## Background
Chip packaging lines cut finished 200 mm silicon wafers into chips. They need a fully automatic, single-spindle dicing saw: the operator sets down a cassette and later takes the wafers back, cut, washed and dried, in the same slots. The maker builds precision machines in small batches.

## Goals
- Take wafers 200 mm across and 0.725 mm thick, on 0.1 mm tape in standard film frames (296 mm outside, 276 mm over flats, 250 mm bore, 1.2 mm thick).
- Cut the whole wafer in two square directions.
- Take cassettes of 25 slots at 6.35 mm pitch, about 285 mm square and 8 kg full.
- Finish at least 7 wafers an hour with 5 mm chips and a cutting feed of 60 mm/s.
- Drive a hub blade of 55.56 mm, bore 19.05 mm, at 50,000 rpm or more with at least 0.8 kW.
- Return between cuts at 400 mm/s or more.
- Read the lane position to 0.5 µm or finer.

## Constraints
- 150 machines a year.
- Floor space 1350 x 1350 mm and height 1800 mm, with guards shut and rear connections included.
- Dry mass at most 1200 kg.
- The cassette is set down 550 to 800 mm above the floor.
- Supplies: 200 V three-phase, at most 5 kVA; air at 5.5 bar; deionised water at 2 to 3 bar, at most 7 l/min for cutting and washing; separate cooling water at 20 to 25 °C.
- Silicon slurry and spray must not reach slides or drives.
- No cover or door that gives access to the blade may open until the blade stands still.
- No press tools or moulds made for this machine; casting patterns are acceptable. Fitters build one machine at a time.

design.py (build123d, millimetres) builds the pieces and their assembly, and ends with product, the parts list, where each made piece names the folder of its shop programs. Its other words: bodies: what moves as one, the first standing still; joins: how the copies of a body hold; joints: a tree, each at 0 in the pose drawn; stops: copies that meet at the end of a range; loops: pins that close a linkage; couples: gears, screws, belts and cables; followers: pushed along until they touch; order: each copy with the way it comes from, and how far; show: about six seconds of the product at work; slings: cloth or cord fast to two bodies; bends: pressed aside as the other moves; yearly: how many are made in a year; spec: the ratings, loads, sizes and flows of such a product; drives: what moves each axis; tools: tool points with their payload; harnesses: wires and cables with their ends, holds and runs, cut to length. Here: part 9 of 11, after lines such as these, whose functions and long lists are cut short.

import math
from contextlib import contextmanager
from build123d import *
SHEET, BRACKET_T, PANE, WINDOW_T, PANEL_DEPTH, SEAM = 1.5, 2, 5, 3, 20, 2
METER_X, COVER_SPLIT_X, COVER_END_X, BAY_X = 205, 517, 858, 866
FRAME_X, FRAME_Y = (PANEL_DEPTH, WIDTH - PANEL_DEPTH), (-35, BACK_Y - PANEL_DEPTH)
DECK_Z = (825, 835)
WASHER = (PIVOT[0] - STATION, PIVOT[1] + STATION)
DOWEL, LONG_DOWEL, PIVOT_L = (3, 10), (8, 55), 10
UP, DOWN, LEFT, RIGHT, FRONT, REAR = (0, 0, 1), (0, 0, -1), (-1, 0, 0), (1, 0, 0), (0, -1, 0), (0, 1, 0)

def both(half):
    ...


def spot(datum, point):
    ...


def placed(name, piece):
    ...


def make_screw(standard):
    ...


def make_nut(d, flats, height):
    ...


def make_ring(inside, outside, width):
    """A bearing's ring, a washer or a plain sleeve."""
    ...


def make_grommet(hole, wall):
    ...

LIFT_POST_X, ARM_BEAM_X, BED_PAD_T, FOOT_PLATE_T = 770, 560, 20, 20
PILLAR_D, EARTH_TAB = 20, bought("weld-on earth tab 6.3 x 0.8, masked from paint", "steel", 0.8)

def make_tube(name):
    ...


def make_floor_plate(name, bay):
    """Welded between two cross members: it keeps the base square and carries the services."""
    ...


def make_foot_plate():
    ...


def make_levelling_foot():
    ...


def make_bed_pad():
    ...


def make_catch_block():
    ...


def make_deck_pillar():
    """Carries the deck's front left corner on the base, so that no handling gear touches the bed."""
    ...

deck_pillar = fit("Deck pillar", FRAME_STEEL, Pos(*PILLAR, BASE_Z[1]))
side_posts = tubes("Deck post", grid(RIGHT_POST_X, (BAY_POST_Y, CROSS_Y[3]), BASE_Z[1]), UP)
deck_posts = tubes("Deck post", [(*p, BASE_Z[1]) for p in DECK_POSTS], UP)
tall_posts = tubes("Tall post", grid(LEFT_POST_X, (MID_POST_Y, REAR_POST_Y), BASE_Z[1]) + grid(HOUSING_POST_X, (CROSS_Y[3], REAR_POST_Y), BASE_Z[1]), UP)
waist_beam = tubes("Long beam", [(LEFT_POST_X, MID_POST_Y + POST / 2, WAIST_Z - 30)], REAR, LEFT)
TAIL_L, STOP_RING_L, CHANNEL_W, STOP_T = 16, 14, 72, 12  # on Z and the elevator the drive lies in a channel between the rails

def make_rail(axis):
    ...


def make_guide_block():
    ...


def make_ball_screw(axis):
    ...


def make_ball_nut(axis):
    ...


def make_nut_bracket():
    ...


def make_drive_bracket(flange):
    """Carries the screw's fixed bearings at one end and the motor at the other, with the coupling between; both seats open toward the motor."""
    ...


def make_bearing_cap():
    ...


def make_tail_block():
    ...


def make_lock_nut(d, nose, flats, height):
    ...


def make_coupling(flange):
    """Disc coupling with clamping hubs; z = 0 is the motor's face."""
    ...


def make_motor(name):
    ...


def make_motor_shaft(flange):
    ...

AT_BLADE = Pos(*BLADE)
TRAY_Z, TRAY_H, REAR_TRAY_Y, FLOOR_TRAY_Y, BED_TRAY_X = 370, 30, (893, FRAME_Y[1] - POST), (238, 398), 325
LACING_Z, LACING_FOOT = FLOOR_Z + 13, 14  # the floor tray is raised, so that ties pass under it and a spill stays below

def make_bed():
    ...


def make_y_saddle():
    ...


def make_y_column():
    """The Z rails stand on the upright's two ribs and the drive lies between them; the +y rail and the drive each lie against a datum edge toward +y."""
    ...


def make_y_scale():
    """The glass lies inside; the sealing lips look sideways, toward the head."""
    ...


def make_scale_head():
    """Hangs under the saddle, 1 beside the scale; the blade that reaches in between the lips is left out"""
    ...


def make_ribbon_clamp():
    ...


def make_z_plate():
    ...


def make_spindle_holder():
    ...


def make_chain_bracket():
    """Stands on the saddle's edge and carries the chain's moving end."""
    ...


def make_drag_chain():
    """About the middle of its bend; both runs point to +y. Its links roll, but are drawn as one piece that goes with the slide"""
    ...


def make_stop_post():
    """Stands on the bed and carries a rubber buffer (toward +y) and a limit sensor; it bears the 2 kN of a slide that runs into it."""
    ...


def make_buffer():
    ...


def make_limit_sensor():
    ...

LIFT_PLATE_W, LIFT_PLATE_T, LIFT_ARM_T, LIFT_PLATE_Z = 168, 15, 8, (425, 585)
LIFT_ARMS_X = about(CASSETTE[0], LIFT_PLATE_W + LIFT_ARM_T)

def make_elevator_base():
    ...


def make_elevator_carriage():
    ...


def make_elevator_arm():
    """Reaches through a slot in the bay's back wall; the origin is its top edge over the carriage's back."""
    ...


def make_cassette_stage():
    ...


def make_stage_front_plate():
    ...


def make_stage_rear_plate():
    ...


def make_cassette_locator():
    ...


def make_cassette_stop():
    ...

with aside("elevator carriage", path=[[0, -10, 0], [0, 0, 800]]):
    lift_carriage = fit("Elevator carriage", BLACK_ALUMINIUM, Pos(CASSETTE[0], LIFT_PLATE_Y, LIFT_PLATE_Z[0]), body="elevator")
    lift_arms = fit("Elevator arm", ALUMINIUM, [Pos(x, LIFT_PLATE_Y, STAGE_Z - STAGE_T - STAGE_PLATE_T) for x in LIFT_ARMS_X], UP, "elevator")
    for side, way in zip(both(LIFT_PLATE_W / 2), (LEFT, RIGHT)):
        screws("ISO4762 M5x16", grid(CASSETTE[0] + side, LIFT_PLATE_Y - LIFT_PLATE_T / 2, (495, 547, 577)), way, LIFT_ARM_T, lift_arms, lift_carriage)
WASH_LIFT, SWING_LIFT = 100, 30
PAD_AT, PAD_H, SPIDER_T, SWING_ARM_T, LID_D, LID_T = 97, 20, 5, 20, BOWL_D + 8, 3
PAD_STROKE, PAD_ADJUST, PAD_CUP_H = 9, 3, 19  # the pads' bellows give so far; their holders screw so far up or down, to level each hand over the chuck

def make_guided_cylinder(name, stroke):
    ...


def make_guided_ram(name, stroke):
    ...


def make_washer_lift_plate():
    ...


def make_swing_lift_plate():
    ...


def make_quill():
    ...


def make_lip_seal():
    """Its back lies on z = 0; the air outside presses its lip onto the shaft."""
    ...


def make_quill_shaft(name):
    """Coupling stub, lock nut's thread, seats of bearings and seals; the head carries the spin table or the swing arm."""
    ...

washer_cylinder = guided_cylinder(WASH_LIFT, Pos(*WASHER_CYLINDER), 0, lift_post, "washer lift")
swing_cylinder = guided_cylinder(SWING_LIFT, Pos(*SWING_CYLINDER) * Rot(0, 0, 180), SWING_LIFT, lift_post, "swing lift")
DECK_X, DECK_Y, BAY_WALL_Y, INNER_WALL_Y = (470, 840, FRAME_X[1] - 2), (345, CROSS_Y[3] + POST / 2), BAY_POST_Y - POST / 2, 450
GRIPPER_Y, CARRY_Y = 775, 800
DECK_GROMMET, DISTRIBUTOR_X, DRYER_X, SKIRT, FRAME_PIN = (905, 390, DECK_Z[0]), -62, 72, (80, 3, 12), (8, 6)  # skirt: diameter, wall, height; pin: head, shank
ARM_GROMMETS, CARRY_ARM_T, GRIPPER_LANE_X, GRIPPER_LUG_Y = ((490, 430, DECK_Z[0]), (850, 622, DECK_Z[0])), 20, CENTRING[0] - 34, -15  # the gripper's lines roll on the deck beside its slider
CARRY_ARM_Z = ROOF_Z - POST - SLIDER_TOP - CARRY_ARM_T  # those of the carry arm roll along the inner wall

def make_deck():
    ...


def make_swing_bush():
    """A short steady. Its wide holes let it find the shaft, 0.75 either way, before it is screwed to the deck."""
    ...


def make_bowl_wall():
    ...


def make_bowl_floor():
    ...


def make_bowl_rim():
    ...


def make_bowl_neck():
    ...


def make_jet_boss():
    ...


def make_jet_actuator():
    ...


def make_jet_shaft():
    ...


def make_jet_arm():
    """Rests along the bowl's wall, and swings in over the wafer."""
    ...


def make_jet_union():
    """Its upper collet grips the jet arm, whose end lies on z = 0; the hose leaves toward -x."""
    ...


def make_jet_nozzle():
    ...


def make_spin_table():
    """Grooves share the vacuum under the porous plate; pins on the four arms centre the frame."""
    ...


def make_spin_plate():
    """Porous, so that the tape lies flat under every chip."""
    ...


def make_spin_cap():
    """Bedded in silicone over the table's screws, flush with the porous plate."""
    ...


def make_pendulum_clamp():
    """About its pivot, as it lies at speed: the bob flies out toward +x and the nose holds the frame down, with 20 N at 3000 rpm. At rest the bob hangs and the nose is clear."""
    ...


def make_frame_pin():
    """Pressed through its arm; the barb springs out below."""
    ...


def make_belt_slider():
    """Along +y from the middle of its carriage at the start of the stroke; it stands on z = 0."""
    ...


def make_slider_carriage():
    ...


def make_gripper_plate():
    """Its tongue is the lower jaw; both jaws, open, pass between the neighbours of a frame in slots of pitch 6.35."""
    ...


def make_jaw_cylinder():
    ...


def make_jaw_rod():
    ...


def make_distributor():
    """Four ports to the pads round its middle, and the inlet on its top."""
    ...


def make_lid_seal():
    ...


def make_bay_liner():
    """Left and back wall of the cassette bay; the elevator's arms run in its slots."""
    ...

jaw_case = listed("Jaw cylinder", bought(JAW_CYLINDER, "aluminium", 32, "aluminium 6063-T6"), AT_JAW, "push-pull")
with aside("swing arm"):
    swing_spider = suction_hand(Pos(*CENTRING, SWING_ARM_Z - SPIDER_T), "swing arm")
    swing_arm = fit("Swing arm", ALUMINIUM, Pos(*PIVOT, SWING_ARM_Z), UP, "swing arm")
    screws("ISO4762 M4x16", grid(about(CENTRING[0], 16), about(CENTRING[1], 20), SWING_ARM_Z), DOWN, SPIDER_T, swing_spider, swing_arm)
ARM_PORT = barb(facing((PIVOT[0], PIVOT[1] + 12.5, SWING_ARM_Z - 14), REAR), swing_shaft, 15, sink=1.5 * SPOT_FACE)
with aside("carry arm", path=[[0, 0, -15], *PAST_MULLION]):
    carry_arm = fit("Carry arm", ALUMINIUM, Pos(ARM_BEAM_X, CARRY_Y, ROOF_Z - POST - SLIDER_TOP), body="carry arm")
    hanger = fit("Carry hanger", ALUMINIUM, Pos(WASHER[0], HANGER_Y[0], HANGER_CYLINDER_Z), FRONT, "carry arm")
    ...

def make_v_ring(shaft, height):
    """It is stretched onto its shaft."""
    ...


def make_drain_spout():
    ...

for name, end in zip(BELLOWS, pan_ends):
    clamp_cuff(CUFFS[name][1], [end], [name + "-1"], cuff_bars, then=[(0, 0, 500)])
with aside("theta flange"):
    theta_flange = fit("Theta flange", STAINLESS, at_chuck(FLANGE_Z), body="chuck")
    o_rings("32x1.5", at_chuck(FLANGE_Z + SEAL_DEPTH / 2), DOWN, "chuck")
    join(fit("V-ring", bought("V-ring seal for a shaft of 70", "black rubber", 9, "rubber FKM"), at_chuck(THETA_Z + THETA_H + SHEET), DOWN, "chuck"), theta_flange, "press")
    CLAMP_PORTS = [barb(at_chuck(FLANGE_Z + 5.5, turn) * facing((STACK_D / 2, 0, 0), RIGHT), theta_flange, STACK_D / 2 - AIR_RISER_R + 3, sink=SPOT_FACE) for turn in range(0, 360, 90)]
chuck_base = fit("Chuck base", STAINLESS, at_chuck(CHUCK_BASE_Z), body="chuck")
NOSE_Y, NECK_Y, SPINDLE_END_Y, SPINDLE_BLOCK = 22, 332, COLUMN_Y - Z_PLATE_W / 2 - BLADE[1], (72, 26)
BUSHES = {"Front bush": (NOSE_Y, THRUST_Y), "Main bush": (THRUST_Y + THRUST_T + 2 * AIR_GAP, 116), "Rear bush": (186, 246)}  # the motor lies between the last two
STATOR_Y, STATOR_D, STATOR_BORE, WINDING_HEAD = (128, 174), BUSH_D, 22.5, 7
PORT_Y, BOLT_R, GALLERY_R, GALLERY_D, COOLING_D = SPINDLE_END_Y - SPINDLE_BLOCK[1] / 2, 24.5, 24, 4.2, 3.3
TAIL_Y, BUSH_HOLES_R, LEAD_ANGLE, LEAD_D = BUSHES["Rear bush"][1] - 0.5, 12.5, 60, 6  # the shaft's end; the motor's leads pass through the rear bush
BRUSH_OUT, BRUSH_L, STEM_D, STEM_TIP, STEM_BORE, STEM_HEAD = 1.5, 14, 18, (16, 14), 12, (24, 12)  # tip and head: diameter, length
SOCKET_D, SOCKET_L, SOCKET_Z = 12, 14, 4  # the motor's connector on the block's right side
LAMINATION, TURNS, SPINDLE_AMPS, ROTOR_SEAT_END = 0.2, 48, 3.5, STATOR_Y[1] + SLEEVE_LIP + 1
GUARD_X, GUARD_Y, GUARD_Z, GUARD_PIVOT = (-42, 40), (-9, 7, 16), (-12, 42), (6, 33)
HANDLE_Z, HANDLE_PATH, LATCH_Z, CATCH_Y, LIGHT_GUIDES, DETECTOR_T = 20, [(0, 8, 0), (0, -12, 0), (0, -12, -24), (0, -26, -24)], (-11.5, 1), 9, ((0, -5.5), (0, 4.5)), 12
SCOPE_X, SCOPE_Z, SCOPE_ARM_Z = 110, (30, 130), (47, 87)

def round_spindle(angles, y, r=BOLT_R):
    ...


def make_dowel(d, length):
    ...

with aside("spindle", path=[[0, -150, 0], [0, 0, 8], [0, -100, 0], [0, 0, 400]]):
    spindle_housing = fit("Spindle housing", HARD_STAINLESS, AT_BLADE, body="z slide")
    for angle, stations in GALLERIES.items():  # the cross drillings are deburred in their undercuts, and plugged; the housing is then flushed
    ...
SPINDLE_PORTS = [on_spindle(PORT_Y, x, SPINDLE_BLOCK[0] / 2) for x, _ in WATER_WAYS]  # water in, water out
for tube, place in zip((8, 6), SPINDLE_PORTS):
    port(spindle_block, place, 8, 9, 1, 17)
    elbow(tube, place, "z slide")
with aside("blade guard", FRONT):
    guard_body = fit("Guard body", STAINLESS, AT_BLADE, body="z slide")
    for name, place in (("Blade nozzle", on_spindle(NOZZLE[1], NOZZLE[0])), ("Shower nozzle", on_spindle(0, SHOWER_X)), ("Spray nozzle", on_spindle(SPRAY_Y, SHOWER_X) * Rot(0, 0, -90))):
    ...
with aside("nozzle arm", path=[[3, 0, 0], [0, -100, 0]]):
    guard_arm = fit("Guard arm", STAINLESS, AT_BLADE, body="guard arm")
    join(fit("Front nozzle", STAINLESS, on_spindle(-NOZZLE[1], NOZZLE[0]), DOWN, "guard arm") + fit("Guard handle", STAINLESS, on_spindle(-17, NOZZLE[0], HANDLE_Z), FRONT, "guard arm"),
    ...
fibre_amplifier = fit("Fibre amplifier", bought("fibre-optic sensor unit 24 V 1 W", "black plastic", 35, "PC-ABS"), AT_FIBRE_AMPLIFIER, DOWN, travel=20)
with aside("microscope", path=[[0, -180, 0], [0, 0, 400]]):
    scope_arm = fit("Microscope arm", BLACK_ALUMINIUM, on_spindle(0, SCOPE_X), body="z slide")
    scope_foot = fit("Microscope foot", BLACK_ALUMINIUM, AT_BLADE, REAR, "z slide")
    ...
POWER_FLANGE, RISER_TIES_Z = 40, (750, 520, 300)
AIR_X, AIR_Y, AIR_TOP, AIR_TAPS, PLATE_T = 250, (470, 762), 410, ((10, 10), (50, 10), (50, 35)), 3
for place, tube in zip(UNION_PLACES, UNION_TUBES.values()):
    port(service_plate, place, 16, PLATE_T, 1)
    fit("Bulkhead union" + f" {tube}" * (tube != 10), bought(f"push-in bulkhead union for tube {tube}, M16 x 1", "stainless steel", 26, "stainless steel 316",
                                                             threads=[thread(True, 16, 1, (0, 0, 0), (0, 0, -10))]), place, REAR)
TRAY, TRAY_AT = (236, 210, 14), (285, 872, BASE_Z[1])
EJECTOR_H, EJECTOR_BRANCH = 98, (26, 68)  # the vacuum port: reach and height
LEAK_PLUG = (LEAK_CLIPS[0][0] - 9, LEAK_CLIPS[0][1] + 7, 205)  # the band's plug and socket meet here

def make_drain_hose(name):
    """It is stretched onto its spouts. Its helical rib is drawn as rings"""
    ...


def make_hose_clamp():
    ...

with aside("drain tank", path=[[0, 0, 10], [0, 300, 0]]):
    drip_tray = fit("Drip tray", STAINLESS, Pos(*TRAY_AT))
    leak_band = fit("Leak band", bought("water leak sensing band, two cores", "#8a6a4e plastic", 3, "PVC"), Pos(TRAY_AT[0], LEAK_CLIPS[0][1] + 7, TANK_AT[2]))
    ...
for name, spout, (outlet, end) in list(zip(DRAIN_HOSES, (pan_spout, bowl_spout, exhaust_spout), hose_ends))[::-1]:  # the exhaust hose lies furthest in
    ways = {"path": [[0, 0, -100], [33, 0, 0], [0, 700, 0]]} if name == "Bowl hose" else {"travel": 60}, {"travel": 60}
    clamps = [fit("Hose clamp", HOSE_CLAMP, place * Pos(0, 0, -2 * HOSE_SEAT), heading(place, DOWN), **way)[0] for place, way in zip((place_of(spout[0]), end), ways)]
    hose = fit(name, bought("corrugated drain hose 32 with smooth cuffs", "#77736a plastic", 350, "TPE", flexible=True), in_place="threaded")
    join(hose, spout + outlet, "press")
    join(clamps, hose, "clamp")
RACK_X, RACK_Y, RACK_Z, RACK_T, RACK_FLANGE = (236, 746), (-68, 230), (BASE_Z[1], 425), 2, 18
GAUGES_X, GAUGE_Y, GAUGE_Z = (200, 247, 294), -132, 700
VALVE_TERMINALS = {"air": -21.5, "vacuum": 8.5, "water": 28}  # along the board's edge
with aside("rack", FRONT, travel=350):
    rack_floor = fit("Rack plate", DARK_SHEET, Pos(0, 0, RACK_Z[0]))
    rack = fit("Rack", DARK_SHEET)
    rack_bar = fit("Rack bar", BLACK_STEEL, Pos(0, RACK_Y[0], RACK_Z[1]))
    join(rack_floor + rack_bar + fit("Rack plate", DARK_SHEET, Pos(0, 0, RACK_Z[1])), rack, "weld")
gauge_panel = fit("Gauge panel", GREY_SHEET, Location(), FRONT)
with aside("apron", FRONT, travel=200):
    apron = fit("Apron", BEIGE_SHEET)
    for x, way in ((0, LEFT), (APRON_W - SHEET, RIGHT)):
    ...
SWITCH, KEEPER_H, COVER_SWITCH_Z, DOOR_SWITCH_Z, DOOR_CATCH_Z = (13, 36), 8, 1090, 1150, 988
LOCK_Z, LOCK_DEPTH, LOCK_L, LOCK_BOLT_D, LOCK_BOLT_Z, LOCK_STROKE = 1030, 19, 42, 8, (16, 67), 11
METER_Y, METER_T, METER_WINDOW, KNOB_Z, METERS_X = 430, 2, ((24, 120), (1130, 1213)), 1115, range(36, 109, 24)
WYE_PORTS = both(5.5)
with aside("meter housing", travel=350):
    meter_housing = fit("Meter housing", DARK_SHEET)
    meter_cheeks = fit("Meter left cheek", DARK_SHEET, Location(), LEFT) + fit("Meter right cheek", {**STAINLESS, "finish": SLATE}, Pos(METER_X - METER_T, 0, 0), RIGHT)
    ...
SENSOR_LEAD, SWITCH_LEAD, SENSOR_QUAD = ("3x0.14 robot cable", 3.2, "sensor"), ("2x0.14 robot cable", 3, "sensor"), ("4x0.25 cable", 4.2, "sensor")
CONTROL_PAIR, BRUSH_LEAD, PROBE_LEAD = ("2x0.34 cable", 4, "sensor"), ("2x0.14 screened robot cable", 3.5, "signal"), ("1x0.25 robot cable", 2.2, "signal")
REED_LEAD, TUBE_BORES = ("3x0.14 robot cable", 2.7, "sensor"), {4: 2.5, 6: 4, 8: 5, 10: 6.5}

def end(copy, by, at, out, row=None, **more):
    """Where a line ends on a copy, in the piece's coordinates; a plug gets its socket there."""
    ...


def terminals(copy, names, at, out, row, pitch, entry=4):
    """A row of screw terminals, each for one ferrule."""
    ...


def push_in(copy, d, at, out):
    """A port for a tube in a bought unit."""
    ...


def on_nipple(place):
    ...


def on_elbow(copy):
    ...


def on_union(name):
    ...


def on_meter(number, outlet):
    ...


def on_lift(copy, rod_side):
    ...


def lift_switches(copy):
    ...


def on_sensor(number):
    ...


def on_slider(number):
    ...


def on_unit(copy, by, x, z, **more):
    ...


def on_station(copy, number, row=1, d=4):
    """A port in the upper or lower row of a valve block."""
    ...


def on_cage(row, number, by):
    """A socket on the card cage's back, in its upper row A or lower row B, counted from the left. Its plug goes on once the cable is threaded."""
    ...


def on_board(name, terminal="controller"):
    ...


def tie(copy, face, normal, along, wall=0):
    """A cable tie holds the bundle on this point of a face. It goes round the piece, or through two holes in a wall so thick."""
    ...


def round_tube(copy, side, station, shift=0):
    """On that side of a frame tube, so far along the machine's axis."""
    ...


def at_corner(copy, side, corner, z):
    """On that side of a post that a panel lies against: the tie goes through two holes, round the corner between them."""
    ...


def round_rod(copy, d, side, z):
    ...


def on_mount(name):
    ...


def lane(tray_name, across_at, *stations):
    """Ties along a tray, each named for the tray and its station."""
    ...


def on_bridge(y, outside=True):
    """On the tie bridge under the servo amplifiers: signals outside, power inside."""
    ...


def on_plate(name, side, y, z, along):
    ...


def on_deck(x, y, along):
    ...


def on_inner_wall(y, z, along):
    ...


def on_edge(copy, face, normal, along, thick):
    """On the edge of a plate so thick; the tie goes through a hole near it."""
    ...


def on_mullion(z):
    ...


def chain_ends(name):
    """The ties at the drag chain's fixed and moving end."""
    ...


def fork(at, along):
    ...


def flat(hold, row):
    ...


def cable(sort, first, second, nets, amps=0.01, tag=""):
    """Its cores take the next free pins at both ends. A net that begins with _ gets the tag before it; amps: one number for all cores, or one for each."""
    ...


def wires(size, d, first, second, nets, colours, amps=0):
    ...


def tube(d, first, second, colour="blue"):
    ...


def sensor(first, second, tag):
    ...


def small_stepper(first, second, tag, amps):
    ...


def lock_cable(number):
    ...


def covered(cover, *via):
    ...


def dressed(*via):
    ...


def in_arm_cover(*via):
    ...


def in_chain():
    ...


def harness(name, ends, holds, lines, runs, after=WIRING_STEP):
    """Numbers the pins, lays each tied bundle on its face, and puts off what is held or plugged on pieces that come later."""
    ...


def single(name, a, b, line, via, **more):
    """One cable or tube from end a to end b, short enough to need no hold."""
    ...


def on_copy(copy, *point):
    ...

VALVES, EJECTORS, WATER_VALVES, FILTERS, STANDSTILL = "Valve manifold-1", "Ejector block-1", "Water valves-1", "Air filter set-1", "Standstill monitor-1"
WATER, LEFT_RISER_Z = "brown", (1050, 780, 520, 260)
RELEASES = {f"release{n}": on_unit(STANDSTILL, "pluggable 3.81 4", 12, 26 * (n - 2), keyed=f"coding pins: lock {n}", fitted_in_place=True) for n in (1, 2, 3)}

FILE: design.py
harness("Meter box",  # the cutting cover's switch and lock, the flow switches and the breakage detector
        {"switch": end("Guard switch-3", "lead", (SWITCH[0] / 2, 0, 6), RIGHT), "lock1": end("Guard lock-1", "lead", (11, 0, 8), RIGHT), "release1": RELEASES.pop("release1"), "board": on_board("Interlock", "cutting cover"),
         **{f"flow{n}": end(f"Flow meter-{n}", "lead", (0, 45, -31), DOWN) for n in range(1, 5)}, "fibre": end(fibre_amplifier[0], "lead", (0, 15, 17), REAR), "inputs": on_cage("B", 1, "Micro-Fit 2x6")},
        {**{f"cheek{y}": tie(meter_cheeks[1], (METER_X, y, 1135), RIGHT, REAR, METER_T) for y in (90, 250)}, "meters": fork((100, 130, 1160), REAR),
         **{f"post{z}": at_corner(tall_posts[0], RIGHT, FRONT, z) for z in LEFT_RISER_Z}, **lane("floor", 265, 210, 380, 560, 800, 1025), **lane("side", 1062, 512), "bridge": on_bridge(551)},
        [cable(CONTROL_PAIR, "switch", "board", "LOOP4 GUARDS_OK", 0.03), lock_cable(1), *[cable(SWITCH_LEAD, f"flow{n}", "inputs", f"+24V FLOW{n}") for n in range(1, 5)],
         cable(SENSOR_LEAD, "fibre", "inputs", "+24V GND BLADE_BROKEN", 0.04)],
        [["switch", 94, "cheek90", 161, "cheek250", 335, [253, 325, 1150], "post1050", 279, [63, 368, 982], "post780", 261, "post520", 273, [61, 364, 459], [69, 393, 351], "post260",
          249, [97, 364, 193], "floor210", 171, "floor380", 181, "floor560", 241, "floor800", 226, "floor1025", 277, [1068, 308, 146], [1081, 383, 169], "side512", 238, [1086, 550, 244], "bridge",
          305, [1099, 552, 530], "release1"], ["lock1", 146, "cheek90"], ["fibre", 258, [123, 412, 1107], "post1050"],
         ["flow1", 128, "meters", 351, [123, 309, 1161], [93, 352, 1149], "post1050"], ["flow2", 116, "meters"], ["flow3", 109, "meters"], ["flow4", 108, "meters"],
         ["floor210", 232, [277, 255, 227], "inputs"], ["floor560", 101, "board"]])

harness("Console",  # stop button and keypad, the switches and locks on the mullion, and the X axis's right limit; its two cables hang in a loop under the apron
        {"switch1": end("Guard switch-1", "lead", (SWITCH[0] / 2, 0, 6), RIGHT), "switch2": end("Guard switch-2", "lead", (-SWITCH[0] / 2, 0, 6), LEFT),
         "lock2": end("Guard lock-2", "lead", (-11, 0, 8), LEFT), "lock3": end("Guard lock-3", "lead", (11, 0, LOCK_L - 8), RIGHT), **RELEASES,
         "door": on_board("Interlock", "door"), "loading": on_board("Interlock", "loading cover"), "relays": on_board("Interlock", "stop button"), "limit": on_sensor(1), "inputs": on_cage("B", 11, "Micro-Fit 2x2"),
         "stop": terminals("Stop switch-1", "11 12 21 22", (0, 0, -42), DOWN, RIGHT, 4.5, 3), "keypad": {"board": keypad_board[0], "ref": "J1"}, "keys": on_cage("B", 15, "D-sub 15")},
        {**lane("floor", 280, 755), **lane("floor", 312, 940), **lane("side", 1030, 540), "bridge": on_bridge(551, False), **{f"mullion{z}": on_mullion(z) for z in (1050, 912)},
         "liner": on_mount("bay liner"), "apron": on_mount("right apron post"), "leg": on_mount("right bed post"),
         "panel": tie(gauge_panel[0], (800, FRAME_Y[0] - SHEET, 665), FRONT, UP, SHEET), "rack": tie(rack[0], (RACK_X[1] + RACK_T, 50, 400), RIGHT, REAR, RACK_T),
         "down": fork((752, -112, 290), (-0.4, -0.1, -1)), "up": fork((770, -104, 290), (-0.2, 0.1, 1))},  # the loop's neck, where its two legs are tied together
        [cable(CONTROL_PAIR, "switch2", "loading", "LOOP2 LOOP3", 0.03), cable(CONTROL_PAIR, "switch1", "door", "LOOP3 LOOP4", 0.03), lock_cable(2), lock_cable(3), sensor("limit", "inputs", "X_RIGHT"),
         cable(("4x0.75 cable", 8, "sensor"), "relays", "stop", "+24V STOP_OK +24V LOOP1", 0.03),
         cable(("grey 12x0.14 screened cable", 8, "signal"), "keys", "keypad", "+5V GND A0 A1 A2 " + " ".join(f"COL{k}" for k in range(7)))],
        [["floor755", 276, [828, 258, 222], "leg", 233, [836, 68, 406], "apron", 234, "liner", 184, "mullion912", 139, "mullion1050", 110, "switch1"], ["mullion1050", 51, [847, 26, 1081], "switch2"],
         ["mullion912", 129, "lock2"], ["mullion912", 51, [847, 24, 933], "lock3"], ["apron", 221, "limit"],
         ["leg", 285, [868, 253, 234], "floor940", 273, [969, 339, 147], [978, 450, 167], [1015, 494, 189], "side540", 243, [1055, 571, 231], "bridge", 328, [1094, 548, 539], "release2"],
         ["bridge", 354, [1094, 548, 569], "release3"],
         ["door", 158, "floor755"], ["loading", 148, [682, 259, 163], "floor755"], ["relays", 120, "floor755"], ["keys", 270, [649, 299, 239], "floor755"],
         ["inputs", 304, [642, 263, 219], "floor755"],
         ["leg", 170, "rack"], ["panel", 194, "stop"],
         covered("ties", "rack", 300, [775, 0, 428], [788, -40, 428], [777, -96, 385], "down"), ["down", 500, [708, -128, 170], [765, -135, 100], [828, -122, 190], "up"],
         covered("ties", "up", 395, [790, -86, 420], [818, -62, 572], "panel"), ["panel", 252, "keypad"]])
harness("Gauges",
        {**{f"gauge{n}": end(f"Pressure switch-{n}", "lead", (8, 0, 0), REAR) for n in (1, 2, 3)}, **{f"port{n}": end(f"Pressure switch-{n}", "fitting", (-8, 0, 0), REAR) for n in (1, 2, 3)},
         "limit": on_sensor(2), "inputs": on_cage("B", 2, "Micro-Fit 2x6"), "air": end(FILTERS, "fitting", (-110, *AIR_TAPS[2]), LEFT), "chuck": on_station(EJECTORS, 1, -1), "washer": on_station(EJECTORS, 2, -1)},
        {"shelf": tie(gauge_panel[0], (145, -75, GAUGE_Z + 45 - SHEET), DOWN, RIGHT, SHEET), "post": on_mount("left apron post"),
         **{f"rack{y}": tie(rack[0], (RACK_X[0] - RACK_T, y, 330), LEFT, REAR, RACK_T) for y in (90, 210)}, "plate": on_plate("Air", LEFT, 482, 260, REAR)},
        [*[cable(SENSOR_LEAD, f"gauge{n}", "inputs", "+24V GND " + tag, 0.04) for n, tag in enumerate(("AIR_OK", "CHUCK_HELD", "WASHER_HELD"), 1)], sensor("limit", "inputs", "X_LEFT"),
         tube(4, "port1", "air"), tube(4, "port2", "chuck"), tube(4, "port3", "washer")],
        [["gauge1", 102, "shelf", 305, [89, -44, 659], [70, 7, 622], "post", 289, [70, 25, 428], [145, 39, 378], "rack90", 121, "rack210", 155, [243, 245, 327], "inputs"], ["gauge2", 141, "shelf"],
         ["gauge3", 185, "shelf"], ["port1", 96, "shelf"], ["port2", 135, [229, -95, 708], "shelf"], ["port3", 180, [267, -89, 708], "shelf"], ["limit", 216, [58, 31, 581], "post"],
         ["rack210", 302, "air"], ["rack210", 284, "plate", 263, [231, 528, 234], [140, 647, 178], "chuck"], ["plate", 274, [214, 539, 224], [176, 579, 209], "washer"]])
harness("Valves",
        {**{name: on_board("Valve", name) for name in VALVE_TERMINALS}, "manifold": end(VALVES, "D-sub 15", (-80, 35, 0), LEFT, REAR), "ejectors": on_unit(EJECTORS, "M8 5", 15, -15), "switches": on_unit(EJECTORS, "M8 4", 31, -15),
         "block": end(WATER_VALVES, "M8 4", (-30, 25, -12), LEFT), "inputs": on_cage("B", 3, "Micro-Fit 2x3"), "leak": {"by": "Mini-Fit 2x1", "at": list(LEAK_PLUG), "out": list(UP), "row": list(RIGHT), "mates": "Leak band.b"}},
        {"floor": tie("Floor tray-1", (305, 358, LACING_Z + SHEET), UP, REAR, SHEET), **{f"plate{y}": on_plate("Air", RIGHT, y, 225, REAR) for y in (490, 750)}},
        [cable(("10x0.25 cable", 6.2, "signal"), "air", "manifold", "+24V " + " ".join(f"OUT{n}" for n in range(9)), (0.38, *[0.04] * 9)),
         cable(("5x0.25 cable", 4.6, "signal"), "vacuum", "ejectors", "+24V OUT9 OUT10 OUT11 OUT12", (0.17, *[0.04] * 4)), cable(SENSOR_QUAD, "water", "block", "+24V OUT13 OUT14 OUT15", (0.38, *[0.13] * 3)),
         cable(("4x0.25 cable", 4.2, "signal"), "inputs", "switches", "+24V SWING_HELD GND CARRY_HELD", 0.04), cable(SWITCH_LEAD, "inputs", "leak", "LEAK1 LEAK2")],
        [["air", 145, "floor", 171, "plate490", 261, "plate750", 256, [217, 814, 249], [179, 888, 254], "leak"], ["vacuum", 145, "floor"], ["water", 150, [310, 329, 145], "floor"],
         ["inputs", 317, "plate490"], ["floor", 143, "manifold"], ["plate750", 90, [270, 789, 257], "block"], ["plate750", 252, [244, 773, 224], [199, 778, 219], [111, 732, 180], "ejectors"],
         ["plate750", 225, [245, 772, 223], [195, 776, 214], [113, 746, 180], "switches"]])
single("Leak band", end(leak_band[0], "lead", (LEAK_PLUG[0] - TRAY_AT[0], 0, 1.5), UP), {"by": "Mini-Fit 2x1", "at": list(LEAK_PLUG), "out": list(DOWN), "row": list(RIGHT), "mates": "Valves.leak"},
       cable(("brown 2x0.14 cable", 3, "sensor"), "a", "b", "LEAK1 LEAK2"), ["a", 62, "b"])

# ---------------------------------------------------------------- handling
harness("Elevator sensors",
        {"low": on_sensor(7), "high": on_sensor(8), "cassette": on_sensor(9), "inputs": on_cage("B", 14, "Micro-Fit 2x5")},
        {"arm": tie(lift_arms[1], (LIFT_ARMS_X[1] - LIFT_ARM_T / 2, 215, 530), LEFT, UP, LIFT_ARM_T), "loop": at_corner(side_posts[0], FRONT, LEFT, 480), "foot": at_corner(side_posts[0], FRONT, LEFT, 290),
         **{f"post{z}": at_corner(side_posts[0], REAR, LEFT, z) for z in (650, 420, 220)}, **lane("floor", 329, 1010, 760)},
        [sensor("low", "inputs", "ELEVATOR_DOWN"), sensor("high", "inputs", "ELEVATOR_UP"), sensor("cassette", "inputs", "CASSETTE")],
        [["cassette", 142, "arm", 440, [1127, 254, 310], "loop", 243, [1146, 281, 493], [1141, 285, 345], "foot", 205, [1087, 307, 210], "floor1010"],
         ["high", 94, "post650", 231, "post420", 201, "post220", 157, "floor1010", 251, "floor760", 282, [668, 285, 224], "inputs"], ["low", 90, "post420"]])
harness("Deck",  # both lifts under it, and the centring rails and the gripper on it
        {**{f"{name}{k}": on_station(VALVES, n, row) for n, name in enumerate(("v2", "v3", "v4", "v5", "v6"), 2) for k, row in (("a", 1), ("b", -1))},
         **{f"{name}_{k}": on_lift(copy, k == "b") for name, copy in (("washer", washer_cylinder[0]), ("swing", swing_cylinder[0])) for k in "ab"},
         **{f"jaw_{k}": push_in(jaw_case[0], 4, (x, 11, 14), REAR) for k, x in (("a", -7), ("b", 0))},
         **{f"{name}_{k}": push_in(f"Slide table-{n}", 4, (x, 20 * out[1], 6), out) for name, n, out in (("right", 1, FRONT), ("left", 2, REAR)) for k, x in (("a", 48), ("b", 56))},
         "washer": lift_switches(washer_cylinder[0]), "swing": lift_switches(swing_cylinder[0]), "jaw": end(jaw_case[0], "lead", (7, 11, 14), REAR),
         "right": end("Slide table-1", "M5 3", (64, -20, 6), FRONT), "left": end("Slide table-2", "M5 3", (64, 20, 6), REAR, after="Slide table top-2"), "inputs": on_cage("B", 12, "Micro-Fit 2x6")},
        {"gripper": on_mount("gripper"), "loop": on_deck(GRIPPER_LANE_X, 565, REAR),
         "table": on_deck(930, 548, RIGHT), "plate765": on_plate("Power", LEFT, 570, 765, REAR), "plate610": on_plate("Power", LEFT, 536, 610, UP),
         "plate440": on_plate("Power", LEFT, 488, 440, UP), "corner": on_deck(1090, 370, REAR), "front": on_deck(960, 330, REAR),
         **{f"post{z}": round_tube(deck_posts[1], FRONT, z) for z in RISER_TIES_Z}, "lift": on_mount("lift post"), **lane("floor", 346, 680, 580, 360, 240), "valves": fork((120, 470, 165), REAR)},
        [*[tube(4, f"{name}_{k}", f"v{n}{k}") for n, name in enumerate(("washer", "swing", "jaw", "right", "left"), 2) for k in "ab"],
         *[cable(REED_LEAD, name, "inputs", "+24V _UP _DOWN", tag=name.upper()) for name in ("washer", "swing")], *[cable(SWITCH_LEAD, name, "inputs", "+24V _SHUT", tag=name.upper()) for name in ("jaw", "right", "left")]],
        [["jaw", 69, "gripper"], ["jaw_a", 66, "gripper"], ["jaw_b", 70, "gripper"], covered("bonded", "gripper", 370, [992, 826, 872], [992, 780, 838], "loop"),
         ["loop", 74, [979, 548, 842], "table", 246, [853, 616, 843], [860, 619, 790], "plate765", 172, [900, 535, 704], "plate610", 206, [889, 507, 579], [862, 415, 562], "post520", 221, "post300",
          281, [782, 366, 188], "floor680", 101, "floor580", 221, "floor360", 121, "floor240", 186, "valves", 92, "v2a"],
         ["right", 95, "corner", 196, [1029, 292, 846], "front", 181, [915, 384, 847], [904, 387, 828], "post750", 231, "post520"], ["right_a", 119, "corner"], ["right_b", 121, "corner"],
         ["left", 168, [910, 403, 844], "post750"], ["left_a", 197, [916, 403, 849], "post750"], ["left_b", 194, [910, 404, 848], "post750"],
         ["washer", 136, "plate440", 196, [866, 453, 382], [862, 414, 352], "post300"], ["washer_a", 111, [895, 486, 457], "plate440"], ["washer_b", 171, [891, 485, 493], "plate440"],
         ["swing", 166, [685, 384, 444], "lift", 231, [722, 379, 219], "floor680"], ["swing_a", 143, [699, 394, 425], "lift"], ["swing_b", 189, "lift"], ["floor680", 268, [601, 289, 234], "inputs"],
         ["valves", 85, "v2b"], ["valves", 100, "v3a"], ["valves", 94, "v3b"], ["valves", 110, "v4a"], ["valves", 105, "v4b"], ["valves", 122, "v5a"], ["valves", 117, "v5b"], ["valves", 134, "v6a"],
         ["valves", 130, "v6b"]])
CARRY_LOOP_Z = CARRY_ARM_Z + CARRY_ARM_T / 2
harness("Carry arm",  # its lines are bonded side by side where they roll along the inner wall
        {"down": on_lift(carry_cylinder[0], False), "up": on_lift(carry_cylinder[0], True), "switches": lift_switches(carry_cylinder[0]), "hand": end("Distributor-2", "fitting", (0, 0, 18), UP), "dryer": on_nipple(DRYING_PORT),
         "slider": on_slider(2), "v7a": on_station(VALVES, 7), "v7b": on_station(VALVES, 7, -1), "v8": on_station(VALVES, 8), "ejector": on_station(EJECTORS, 4),
         "motor": on_cage("B", 7, "D-sub 9"), "inputs": on_cage("B", 8, "Micro-Fit 2x2")},
        {"hanger": tie(carry_arm[0], (WASHER[0], 600, CARRY_ARM_Z), DOWN, REAR, CARRY_ARM_T), "arm": flat(on_edge(carry_arm[0], (ARM_BEAM_X - 25, CARRY_Y - 39, CARRY_LOOP_Z), LEFT, REAR, CARRY_ARM_T), UP),
         "middle": tie(carry_arm[0], (610, 665, CARRY_ARM_Z), DOWN, (-0.8, 0.6, 0), CARRY_ARM_T), "loop": flat(on_inner_wall(590, CARRY_LOOP_Z, REAR), UP),
         "ribbon1": {**flat(fork((540, 722, CARRY_LOOP_Z), (-0.6, 0.8, 0)), UP), "body": "carry arm"}, "ribbon2": flat(fork((DECK_X[0] + 9, 545, CARRY_LOOP_Z), REAR), UP),
         "wall820": on_inner_wall(820, 1090, REAR), "wall580": on_inner_wall(580, 1090, REAR), "wall": on_inner_wall(475, 950, UP),
         **{f"pillar{z}": round_rod(deck_pillar[0], PILLAR_D, RIGHT, z) for z in (740, 570, 400)}, **lane("floor", 329, 385, 215), "valves": fork((95, 520, 180), REAR)},
        [tube(4, "down", "v7a"), tube(4, "up", "v7b"), tube(4, "dryer", "v8"), tube(4, "hand", "ejector"), cable(REED_LEAD, "switches", "inputs", "+24V _UP _DOWN", tag="CARRY"), small_stepper("motor", "slider", "CARRY", 1.2)],
        [["down", 149, [753, 525, 1140], "hanger", 105, "middle", 97, [569, 688, 1128], "ribbon1"], ["up", 181, [753, 522, 1066], "hanger"], ["switches", 173, [763, 518, 1083], "hanger"],
         ["hand", 300, [618, 450, 1095], [625, 530, 1120], "hanger"], ["dryer", 350, [790, 470, 1090], [755, 545, 1110], "hanger"],
         covered("bonded", "ribbon1", 41, "arm", 335, [503, 826, 1145], [475, 770, 1145], "loop", 46, "ribbon2"),
         ["ribbon2", 220, [481, 486, 1030], "wall", 248, [482, 466, 911], [489, 439, 857], [490, 426, 820], [505, 403, 794], [526, 406, 773], "pillar740", 171, "pillar570", 171, "pillar400",
          343, [477, 349, 199], "floor385", 171, "floor215", 242, [134, 408, 166], "valves", 122, "v7a"], ["slider", 259, [484, 995, 1129], "wall820", 241, "wall580", 191, "wall"],
         ["pillar400", 243, [505, 373, 337], "motor"], ["pillar400", 248, [494, 314, 337], "inputs"], ["valves", 122, "v7b"], ["valves", 131, "v8"], ["valves", 224, [105, 602, 185], "ejector"]])
harness("Swing hand", {"shaft": on_nipple(ARM_PORT), "hand": end("Distributor-1", "fitting", (0, 0, 18), UP)},
        {"arm": tie(swing_arm[0], on_copy(swing_arm[0], 70, 18, SWING_ARM_T / 2), REAR, RIGHT)}, [tube(4, "shaft", "hand")], [["shaft", 96, [868, 372, 929], "arm", 191, [962, 411, 971], "hand"]])
for number, via in enumerate((["a", 119, [930, 415, 967], "b"], ["a", 119, [930, 585, 967], "b"], ["a", 203, "b"], ["a", 203, "b"],
                              ["a", 119, [590, 415, 1037], "b"], ["a", 119, [590, 585, 1037], "b"], ["a", 83, "lid", 127, [770, 410, 1038], "b"], ["a", 83, "lid", 127, [770, 590, 1038], "b"])):
    out = (LEFT, REAR, FRONT, RIGHT)[number % 4]
    harness(f"Pad {number + 1}", {"a": end(f"Distributor-{number // 4 + 1}", "fitting", (7 * out[0], 7 * out[1], 13), out), "b": end(f"Suction pad-{number + 1}", "fitting", (0, 0, SPIDER_T + PAD_ADJUST + 5), UP)},
            {"lid": tie(washer_lid[0], on_copy(washer_lid[0], 0, both(60)[number % 2], LID_T), UP, RIGHT, LID_T)} if "lid" in via else {}, [tube(4, "a", "b")], [via])
for number, (start, via) in enumerate(zip(CLAMP_PORTS, (["a", 105, [803, 119, 845], "b"], ["a", 105, [727, 277, 845], "b"], ["a", 105, [569, 201, 845], "b"], ["a", 105, [645, 43, 845], "b"])), 1):
    single(f"Clamp {number}", on_nipple(start), end(f"Clamp actuator-{number}", "fitting", (-18, -21, -6), FRONT), tube(4, "a", "b"), via, after=chuck_base[0])

# ---------------------------------------------------------------- spindle and blade
harness("Spindle leads",  # from the winding's head, through the rear bush and beside the brush stem
        {"winding": end(winding[0], "lead", *round_spindle([LEAD_ANGLE], STATOR_Y[1] - STATOR_Y[0] + WINDING_HEAD + 0.5, BUSH_HOLES_R + 0.5), REAR), "socket": end("Motor socket-1", "solder", (0, 0, -SOCKET_L), DOWN, RIGHT, pitch=1.6)}, {},
        [*wires("AWG22 PTFE", 1.3, "winding", "socket", "SPINDLE_U SPINDLE_V SPINDLE_W", "brown black grey", SPINDLE_AMPS), *wires("AWG28 PTFE", 0.8, "winding", "socket", "SPINDLE_PTC1 SPINDLE_PTC2", "white white", 0.01)],
        [dressed("winding", 208, *[list(spot(AT_BLADE, *round_spindle([angle], y, r))) for angle, y, r in (
            (LEAD_ANGLE, BUSHES["Rear bush"][0], BUSH_HOLES_R), (LEAD_ANGLE, NECK_Y - 50, BUSH_HOLES_R), (60, NECK_Y - 10, 11.5), (50, PORT_Y - 4, 11.5))], "socket")], after="Motor socket-1")
harness("Brush leads",
        {**{f"brush{n}": end(f"Carbon brush-{n}", "solder", (0, 0, BRUSH_L), UP) for n in (1, 2)}, "socket": end("Brush socket-1", "solder", (0, 0, -10), DOWN, RIGHT, pitch=3)},
        {"pair": {**fork(spot(AT_BLADE, (0, TAIL_Y + BRUSH_L + 30, 0)), REAR), "body": "z slide"}},
        [*wires("AWG26 PTFE", 1, "brush1", "socket", "FEED", "white", 0.01), *wires("AWG26 PTFE", 1, "brush2", "socket", "BRUSH", "brown", 0.01)],
        [["brush1", 29, "pair", 255, "socket"], ["brush2", 29, "pair"]], after="Brush socket-1")
harness("Spindle tubes",  # cooling water by its flow meter, bearing air, and the microscope's air
        {"supply": on_union("coolant in"), "return": on_union("coolant out"), "meter_in": on_meter(1, False), "meter_out": on_meter(1, True), "jacket_in": on_elbow("Elbow 8-1"), "jacket_out": on_elbow("Elbow 6-1"),
         "filters": end(FILTERS, "fitting", (-110, 31, 22), LEFT), "bearings": on_elbow("Elbow 8-2"), "valve": on_station(VALVES, 9), "blower": on_nipple(BLOWER_PORT)},
        {"post": at_corner(tall_posts[0], REAR, RIGHT, LEFT_RISER_Z[0] - 20), **{f"beam{y}": round_tube(waist_beam[0], RIGHT, y) for y in (560, 830)}, "corner": at_corner(tall_posts[1], FRONT, RIGHT, 620),
         **{f"plate{y}": on_plate("Air", RIGHT, y, 375, REAR) for y in (500, 750)}, **lane("rear", 907, 200), **chain_ends("tubes"), "holder": on_mount("holder"),
         **{f"under{y}": tie(scope_arm[0], on_copy(scope_arm[0], 12, y, SCOPE_ARM_Z[0]), DOWN, REAR) for y in (57, 352)}},
        [tube(8, "supply", "meter_in", WATER), tube(8, "meter_out", "jacket_in", WATER), tube(6, "jacket_out", "return", WATER), tube(8, "filters", "bearings"), tube(4, "valve", "blower")],
        [["meter_in", 514, [117, 322, 1149], "post", 218, "beam560", 271, "beam830", 297, [56, 930, 687], "corner", 216, [92, 921, 471], "supply"], ["meter_out", 504, [113, 329, 1145], "post"],
         ["beam830", 295, [138, 925, 706], "comb"], ["return", 229, [116, 918, 550], [138, 920, 618], "comb"],
         ["filters", 226, [219, 439, 362], [260, 441, 375], "plate500", 251, "plate750", 225, [258, 891, 411], "rear200", 348, [143, 920, 459], [151, 932, 606], "comb"],
         ["valve", 310, [160, 601, 207], [190, 529, 265], [254, 465, 344], "plate500"], in_chain(),
         ["chain", 330, [235, 790, 895], "holder", 124, "jacket_in"], ["holder", 124, "jacket_out"], ["holder", 252, [352, 541, 960], [427, 530, 960], "under352"],
         in_arm_cover("under352", 296, "under57"), ["under57", 25, "blower"], ["chain", 280, [255, 785, 830], "bearings"]])

harness("Cutting water",
        {**{f"valve{n}": on_station(WATER_VALVES, n, d=6) for n in (1, 2, 3)}, **{f"meter{n}": on_meter(n, False) for n in (2, 3, 4)}, "metered": on_meter(2, True), "jet": end("Jet union-1", "fitting", (-19, 0, -6), LEFT)},
        {"meters": fork((90, 170, 1145), REAR), **{f"post{z}": at_corner(tall_posts[0], FRONT, RIGHT, z) for z in LEFT_RISER_Z}, **{f"plate{y}": on_plate("Air", RIGHT, y, 290, REAR) for y in (490, 600)},
         **{f"deck{z}": round_tube(deck_posts[0], FRONT, z) for z in (470, 560)}},
        [*[tube(6, f"valve{n}", f"meter{n + 1}", WATER) for n in (1, 2, 3)], tube(6, "metered", "jet", WATER)],
        [["meter2", 162, "meters", 292, [97, 353, 1136], "post1050", 271, "post780", 261, "post520", 261, "post260", 288, [77, 380, 230], [254, 451, 282], "plate490", 111, "plate600",
          176, [326, 712, 302], "valve1"], ["meter3", 159, "meters"], ["meter4", 160, "meters"], ["metered", 165, "meters"], ["plate600", 165, [326, 698, 294], "valve2"],
         ["plate600", 151, [326, 681, 301], "valve3"],
         ["plate600", 407, [398, 729, 357], "deck470", 91, "deck560", 340, [560, 690, 650], "jet"]])
harness("Blade water",  # from a tie in the meter housing and its grommet, the tubes follow the spindle in a bow
        {**{f"branch{n}": end("Branch union-1", "fitting", (x, 0, 20), UP) for n, x in enumerate(WYE_PORTS, 1)}, "meter": on_meter(4, True),
         "rear": on_nipple(NOZZLE_PORTS[0]), "front": on_nipple(NOZZLE_PORTS[1]), "shower": on_nipple(SHOWER_PORT)},
        {"housing": {**on_mount("meter housing"), "after": "Branch union-1"}},
        [tube(6, "branch1", "front", WATER), tube(6, "branch2", "rear", WATER), tube(6, "meter", "shower", WATER)],
        [["branch1", 147, [108, 142, 1217], "housing"], ["branch2", 152, "housing"], ["meter", 162, [111, 141, 1218], "housing"], ["housing", 470, [204, 166, 1198], [335, 185, 1125], "rear"],
         ["housing", 470, [204, 154, 1198], [340, 130, 1125], "front"], ["housing", 440, [204, 160, 1200], [335, 160, 1120], "shower"]])
for number, via in enumerate((["a", 450, [263, 329, 1150], [295, 190, 1130], "b"], ["a", 450, [267, 329, 1150], [305, 200, 1130], "b"]), 1):
    single(f"Light guide {number}", push_in(fibre_amplifier[0], 2.2, (1 - 4 * number, -15, 17), FRONT), end(f"Light guide-{number}", "lead", (0, 0, GUARD_Z[1] + DETECTOR_T + 4), UP),
           {"kind": "black plastic fibre", "d": 2.2, "from": "b", "to": "a"}, via)

# ---------------------------------------------------------------- air and water supplies, exhausts and drains
harness("Water supply", {"union": on_union("water"), "valves": on_station(WATER_VALVES, 1, -1, 10)},
        {"rear": tie("Rear tray-1", (260, 928, TRAY_Z), DOWN, RIGHT, SHEET)}, [tube(10, "union", "valves", WATER)], [["union", 220, [121, 916, 305], "rear", 300, [360, 791, 301], "valves"]])
single("Air supply", on_union("air"), end(FILTERS, "fitting", (96, 31, 22), RIGHT), tube(10, "a", "b"), ["a", 296, [188, 829, 354], "b"])
single("Valve air", end(FILTERS, "fitting", (-110, *AIR_TAPS[0]), LEFT), on_station(VALVES, 10, d=6), tube(6, "a", "b"), ["a", 303, [188, 492, 290], "b"])
single("Ejector air", end(FILTERS, "fitting", (-110, *AIR_TAPS[1]), LEFT), push_in(EJECTORS, 6, (-30, 78, 25), UP), tube(6, "a", "b"), ["a", 297, [187, 482, 309], "b"])
for name, (y, z), tank, via in (  # from the ejector block's rear end
        ("Chuck ejector air", (30, 12), end("Tank ejector-1", "fitting", (0, 0, EJECTOR_H), UP), ["a", 299, [232, 799, 235], [260, 863, 373], "b"]),
        ("Washer ejector air", (14, 12), end("Tank ejector-2", "fitting", (0, 0, EJECTOR_H), UP), ["a", 302, [278, 861, 372], "b"]),
        ("Chuck vacuum", (62, 12), end("Tank ejector-1", "fitting", (0, *EJECTOR_BRANCH), REAR), ["a", 217, [226, 844, 295], "b"]),
        ("Washer vacuum", (46, 12), end("Tank ejector-2", "fitting", (0, *EJECTOR_BRANCH), REAR), ["a", 225, "b"]),
        ("Swing exhaust", (46, -12), on_elbow("Elbow 6-4"), ["a", 187, "b"]),
        ("Carry exhaust", (30, -12), on_elbow("Elbow 6-5"), ["a", 197, "b"])):
    single(name, push_in(EJECTORS, 6, (40, y, z), RIGHT), tank, tube(6, "a", "b", WATER if "vacuum" in name else "blue"), via)
for number, (x, via) in enumerate(zip(both(27), (["a", 315, [235, 724, 230], "b"], ["a", 230, [221, 673, 211], [230, 730, 233], "b"])), 1):
    single(f"Filter drain {number}", push_in(FILTERS, 6, (x, 31, -105), DOWN), on_elbow(f"Elbow 6-{number + 1}"), tube(6, "a", "b"), via)
WATER_PORTS = [spot(place, (0, 15, 17)) for place in SPINDLE_PORTS]


if __name__ == "__main__":
    assembly = Compound(children=[
        *placed("Base side", make_tube("Base side")),  # Base side
        *placed("Base cross", make_tube("Base cross")),  # Base cross
        *placed("Front floor plate", make_floor_plate("Front floor plate", 1)),  # Front floor plate
        *placed("Rear floor plate", make_floor_plate("Rear floor plate", 2)),  # Rear floor plate
        *placed("Foot plate", make_foot_plate()),  # Foot plate
        *placed("Bed post", make_tube("Bed post")),  # Bed post
        *placed("Bed pad", make_bed_pad()),  # Bed pad
        *placed("Elevator post", make_tube("Elevator post")),  # Elevator post
        *placed("Lift post", make_tube("Lift post")),  # Lift post
        *placed("Apron post", make_tube("Apron post")),  # Apron post
        *placed("Apron rail", make_tube("Apron rail")),  # Apron rail
        *placed("Sill post", make_tube("Sill post")),  # Sill post
        *placed("Sill rail", make_tube("Sill rail")),  # Sill rail
        *placed("Side rail", make_tube("Side rail")),  # Side rail
        *placed("Deck post", make_tube("Deck post")),  # Deck post
        *placed("Tall post", make_tube("Tall post")),  # Tall post
        *placed("Deck side rail", make_tube("Deck side rail")),  # Deck side rail
        *placed("Deck middle rail", make_tube("Deck middle rail")),  # Deck middle rail
        *placed("Deck washer rail", make_tube("Deck washer rail")),  # Deck washer rail
        *placed("Long beam", make_tube("Long beam")),  # Long beam
        *placed("Roof side beam", make_tube("Roof side beam")),  # Roof side beam
        *placed("Cross beam", make_tube("Cross beam")),  # Cross beam
        *placed("Catch block", make_catch_block()),  # Catch block
        *placed("Levelling foot", make_levelling_foot()),  # Levelling foot
        *placed("Nut M20", make_nut(20, 30, 18)),  # Nut M20
        *placed("Bed", make_bed()),  # Bed
        *placed("X rail", make_rail("X")),  # X rail
        *placed("Cap screw M5x20", make_screw("ISO4762 M5x20")),  # Cap screw M5x20
        *placed("Guide block", make_guide_block()),  # Guide block
        *placed("Servo bracket", make_drive_bracket("Servo")),  # Servo bracket
        *placed("Stepper bracket", make_drive_bracket("Stepper")),  # Stepper bracket
        *placed("Bearing 6001 outer ring", make_ring(17.16, 28, 8)),  # Bearing 6001 outer ring
        *placed("Bearing 6001 inner ring", make_ring(12, 17.1, 8)),  # Bearing 6001 inner ring
        *placed("Bearing 7001 outer ring", make_ring(17.16, 28, 16)),  # Bearing 7001 outer ring
        *placed("Bearing 7001 inner ring", make_ring(12, 17.1, 16)),  # Bearing 7001 inner ring
        *placed("Bearing cap", make_bearing_cap()),  # Bearing cap
        *placed("X ball screw", make_ball_screw("X")),  # X ball screw
        *placed("X ball nut", make_ball_nut("X")),  # X ball nut
        *placed("Lock nut M12", make_lock_nut(12, 16.8, 19, 12)),  # Lock nut M12
        *placed("Servo coupling", make_coupling("Servo")),  # Servo coupling
        *placed("Stepper coupling", make_coupling("Stepper")),  # Stepper coupling
        *placed("Servo motor", make_motor("Servo motor")),  # Servo motor
        *placed("Servo motor shaft", make_motor_shaft("Servo")),  # Servo motor shaft
        *placed("Cap screw M4x16", make_screw("ISO4762 M4x16")),  # Cap screw M4x16
        *placed("Cap screw M3x10", make_screw("ISO4762 M3x10")),  # Cap screw M3x10
        *placed("Cap screw M3x16", make_screw("ISO4762 M3x16")),  # Cap screw M3x16
        *placed("Nut bracket", make_nut_bracket()),  # Nut bracket
        *placed("Cap screw M4x20", make_screw("ISO4762 M4x20")),  # Cap screw M4x20
        *placed("Tail block", make_tail_block()),  # Tail block
        *placed("Cap screw M6x25", make_screw("ISO4762 M6x25")),  # Cap screw M6x25
        *placed("Y rail", make_rail("Y")),  # Y rail
        *placed("Y ball screw", make_ball_screw("Y")),  # Y ball screw
        *placed("Y ball nut", make_ball_nut("Y")),  # Y ball nut
        *placed("Stepper motor", make_motor("Stepper motor")),  # Stepper motor
        *placed("Stepper motor shaft", make_motor_shaft("Stepper")),  # Stepper motor shaft
        *placed("Stop post", make_stop_post()),  # Stop post
        *placed("Buffer", make_buffer()),  # Buffer
        *placed("Limit sensor", make_limit_sensor()),  # Limit sensor
        *placed("Y scale", make_y_scale()),  # Y scale
        *placed("Scale head", make_scale_head()),  # Scale head
        *placed("Ribbon clamp", make_ribbon_clamp()),  # Ribbon clamp
        *placed("Stop ring", make_ring(22, 30, STOP_RING_L)),  # Stop ring
        *placed("Cap screw M10x40", make_screw("ISO4762 M10x40")),  # Cap screw M10x40
        *placed("Y column", make_y_column()),  # Y column
        *placed("Y saddle", make_y_saddle()),  # Y saddle
        *placed("Long dowel", make_dowel(*LONG_DOWEL)),  # Long dowel
        *placed("Z rail", make_rail("Z")),  # Z rail
        *placed("Z ball screw", make_ball_screw("Z")),  # Z ball screw
        *placed("Z ball nut", make_ball_nut("Z")),  # Z ball nut
        *placed("Brake motor", make_motor("Brake motor")),  # Brake motor
        *placed("Brake motor shaft", make_motor_shaft("Stepper")),  # Brake motor shaft
        *placed("Cap screw M5x16", make_screw("ISO4762 M5x16")),  # Cap screw M5x16
        *placed("Chain bracket", make_chain_bracket()),  # Chain bracket
        *placed("Drag chain", make_drag_chain()),  # Drag chain
        *placed("Nut M4", make_nut(4, 7, 3.2)),  # Nut M4
        *placed("Z plate", make_z_plate()),  # Z plate
        *placed("Spindle holder", make_spindle_holder()),  # Spindle holder
        *placed("Cap screw M8x80", make_screw("ISO4762 M8x80")),  # Cap screw M8x80
        *placed("Elevator base", make_elevator_base()),  # Elevator base
        *placed("Elevator rail", make_rail("Elevator")),  # Elevator rail
        *placed("Elevator ball screw", make_ball_screw("Elevator")),  # Elevator ball screw
        *placed("Elevator carriage", make_elevator_carriage()),  # Elevator carriage
        *placed("Elevator arm", make_elevator_arm()),  # Elevator arm
        *placed("Long lift cylinder", make_guided_cylinder("Long lift cylinder", WASH_LIFT)),  # Long lift cylinder
        *placed("Long lift ram", make_guided_ram("Long lift ram", WASH_LIFT)),  # Long lift ram
        *placed("Cap screw M5x40", make_screw("ISO4762 M5x40")),  # Cap screw M5x40
        *placed("Short lift cylinder", make_guided_cylinder("Short lift cylinder", SWING_LIFT)),  # Short lift cylinder
        *placed("Short lift ram", make_guided_ram("Short lift ram", SWING_LIFT)),  # Short lift ram
        *placed("Washer lift plate", make_washer_lift_plate()),  # Washer lift plate
        *placed("Quill", make_quill()),  # Quill
        *placed("Lip seal", make_lip_seal()),  # Lip seal
        *placed("Bearing 6004 outer ring", make_ring(27.06, 42, 12)),  # Bearing 6004 outer ring
        *placed("Bearing 6004 inner ring", make_ring(20, 27, 12)),  # Bearing 6004 inner ring
        *placed("Washer shaft", make_quill_shaft("Washer shaft")),  # Washer shaft
        *placed("Swing lift plate", make_swing_lift_plate()),  # Swing lift plate
        *placed("Gear motor", make_motor("Gear motor")),  # Gear motor
        *placed("Gear motor shaft", make_motor_shaft("Servo")),  # Gear motor shaft
        *placed("Swing shaft", make_quill_shaft("Swing shaft")),  # Swing shaft
        *placed("Deck pillar", make_deck_pillar()),  # Deck pillar
        *placed("Deck", make_deck()),  # Deck
        *placed("Swing bush", make_swing_bush()),  # Swing bush
        *placed("Bowl floor", make_bowl_floor()),  # Bowl floor
        *placed("Bowl neck", make_bowl_neck()),  # Bowl neck
        *placed("Drain spout", make_drain_spout()),  # Drain spout
        *placed("Jet boss", make_jet_boss()),  # Jet boss
        *placed("Bowl wall", make_bowl_wall()),  # Bowl wall
        *placed("Bowl rim", make_bowl_rim()),  # Bowl rim
        *placed("Jet actuator", make_jet_actuator()),  # Jet actuator
        *placed("Jet shaft", make_jet_shaft()),  # Jet shaft
        *placed("Jet arm", make_jet_arm()),  # Jet arm
        *placed("Button screw M4x10", make_screw("ISO7380 M4x10")),  # Button screw M4x10
        *placed("Spin table", make_spin_table()),  # Spin table
        *placed("Spin skirt", make_ring(SKIRT[0] - 2 * SKIRT[1], SKIRT[0], SKIRT[2])),  # Spin skirt
        *placed("Frame pin", make_frame_pin()),  # Frame pin
        *placed("Spin plate", make_spin_plate()),  # Spin plate
        *placed("Spin cap", make_spin_cap()),  # Spin cap
        *placed("Pendulum clamp", make_pendulum_clamp()),  # Pendulum clamp
        *placed("Jet union", make_jet_union()),  # Jet union
        *placed("Lid seal", make_lid_seal()),  # Lid seal
        *placed("Washer V-ring", make_v_ring(44, 9)),  # Washer V-ring
        *placed("Jet nozzle", make_jet_nozzle()),  # Jet nozzle
        *placed("Distributor", make_distributor()),  # Distributor
        *placed("Grommet 24x10", make_grommet(24, DECK_Z[1] - DECK_Z[0])),  # Grommet 24x10
        *placed("Hose clamp", make_hose_clamp()),  # Hose clamp
        *placed("Pan hose", make_drain_hose("Pan hose")),  # Pan hose
        *placed("Bowl hose", make_drain_hose("Bowl hose")),  # Bowl hose
        *placed("Exhaust hose", make_drain_hose("Exhaust hose")),  # Exhaust hose
        *placed("Bay liner", make_bay_liner()),  # Bay liner
        *placed("Cassette stage", make_cassette_stage()),  # Cassette stage
        *placed("Stage front plate", make_stage_front_plate()),  # Stage front plate
        *placed("Stage rear plate", make_stage_rear_plate()),  # Stage rear plate
        *placed("Cassette locator", make_cassette_locator()),  # Cassette locator
        *placed("Cassette stop", make_cassette_stop()),  # Cassette stop
        *placed("Belt slider", make_belt_slider()),  # Belt slider
        *placed("Slider carriage", make_slider_carriage()),  # Slider carriage
        *placed("Gripper plate", make_gripper_plate()),  # Gripper plate
        *placed("Jaw cylinder", make_jaw_cylinder()),  # Jaw cylinder
        *placed("Jaw rod", make_jaw_rod()),  # Jaw rod
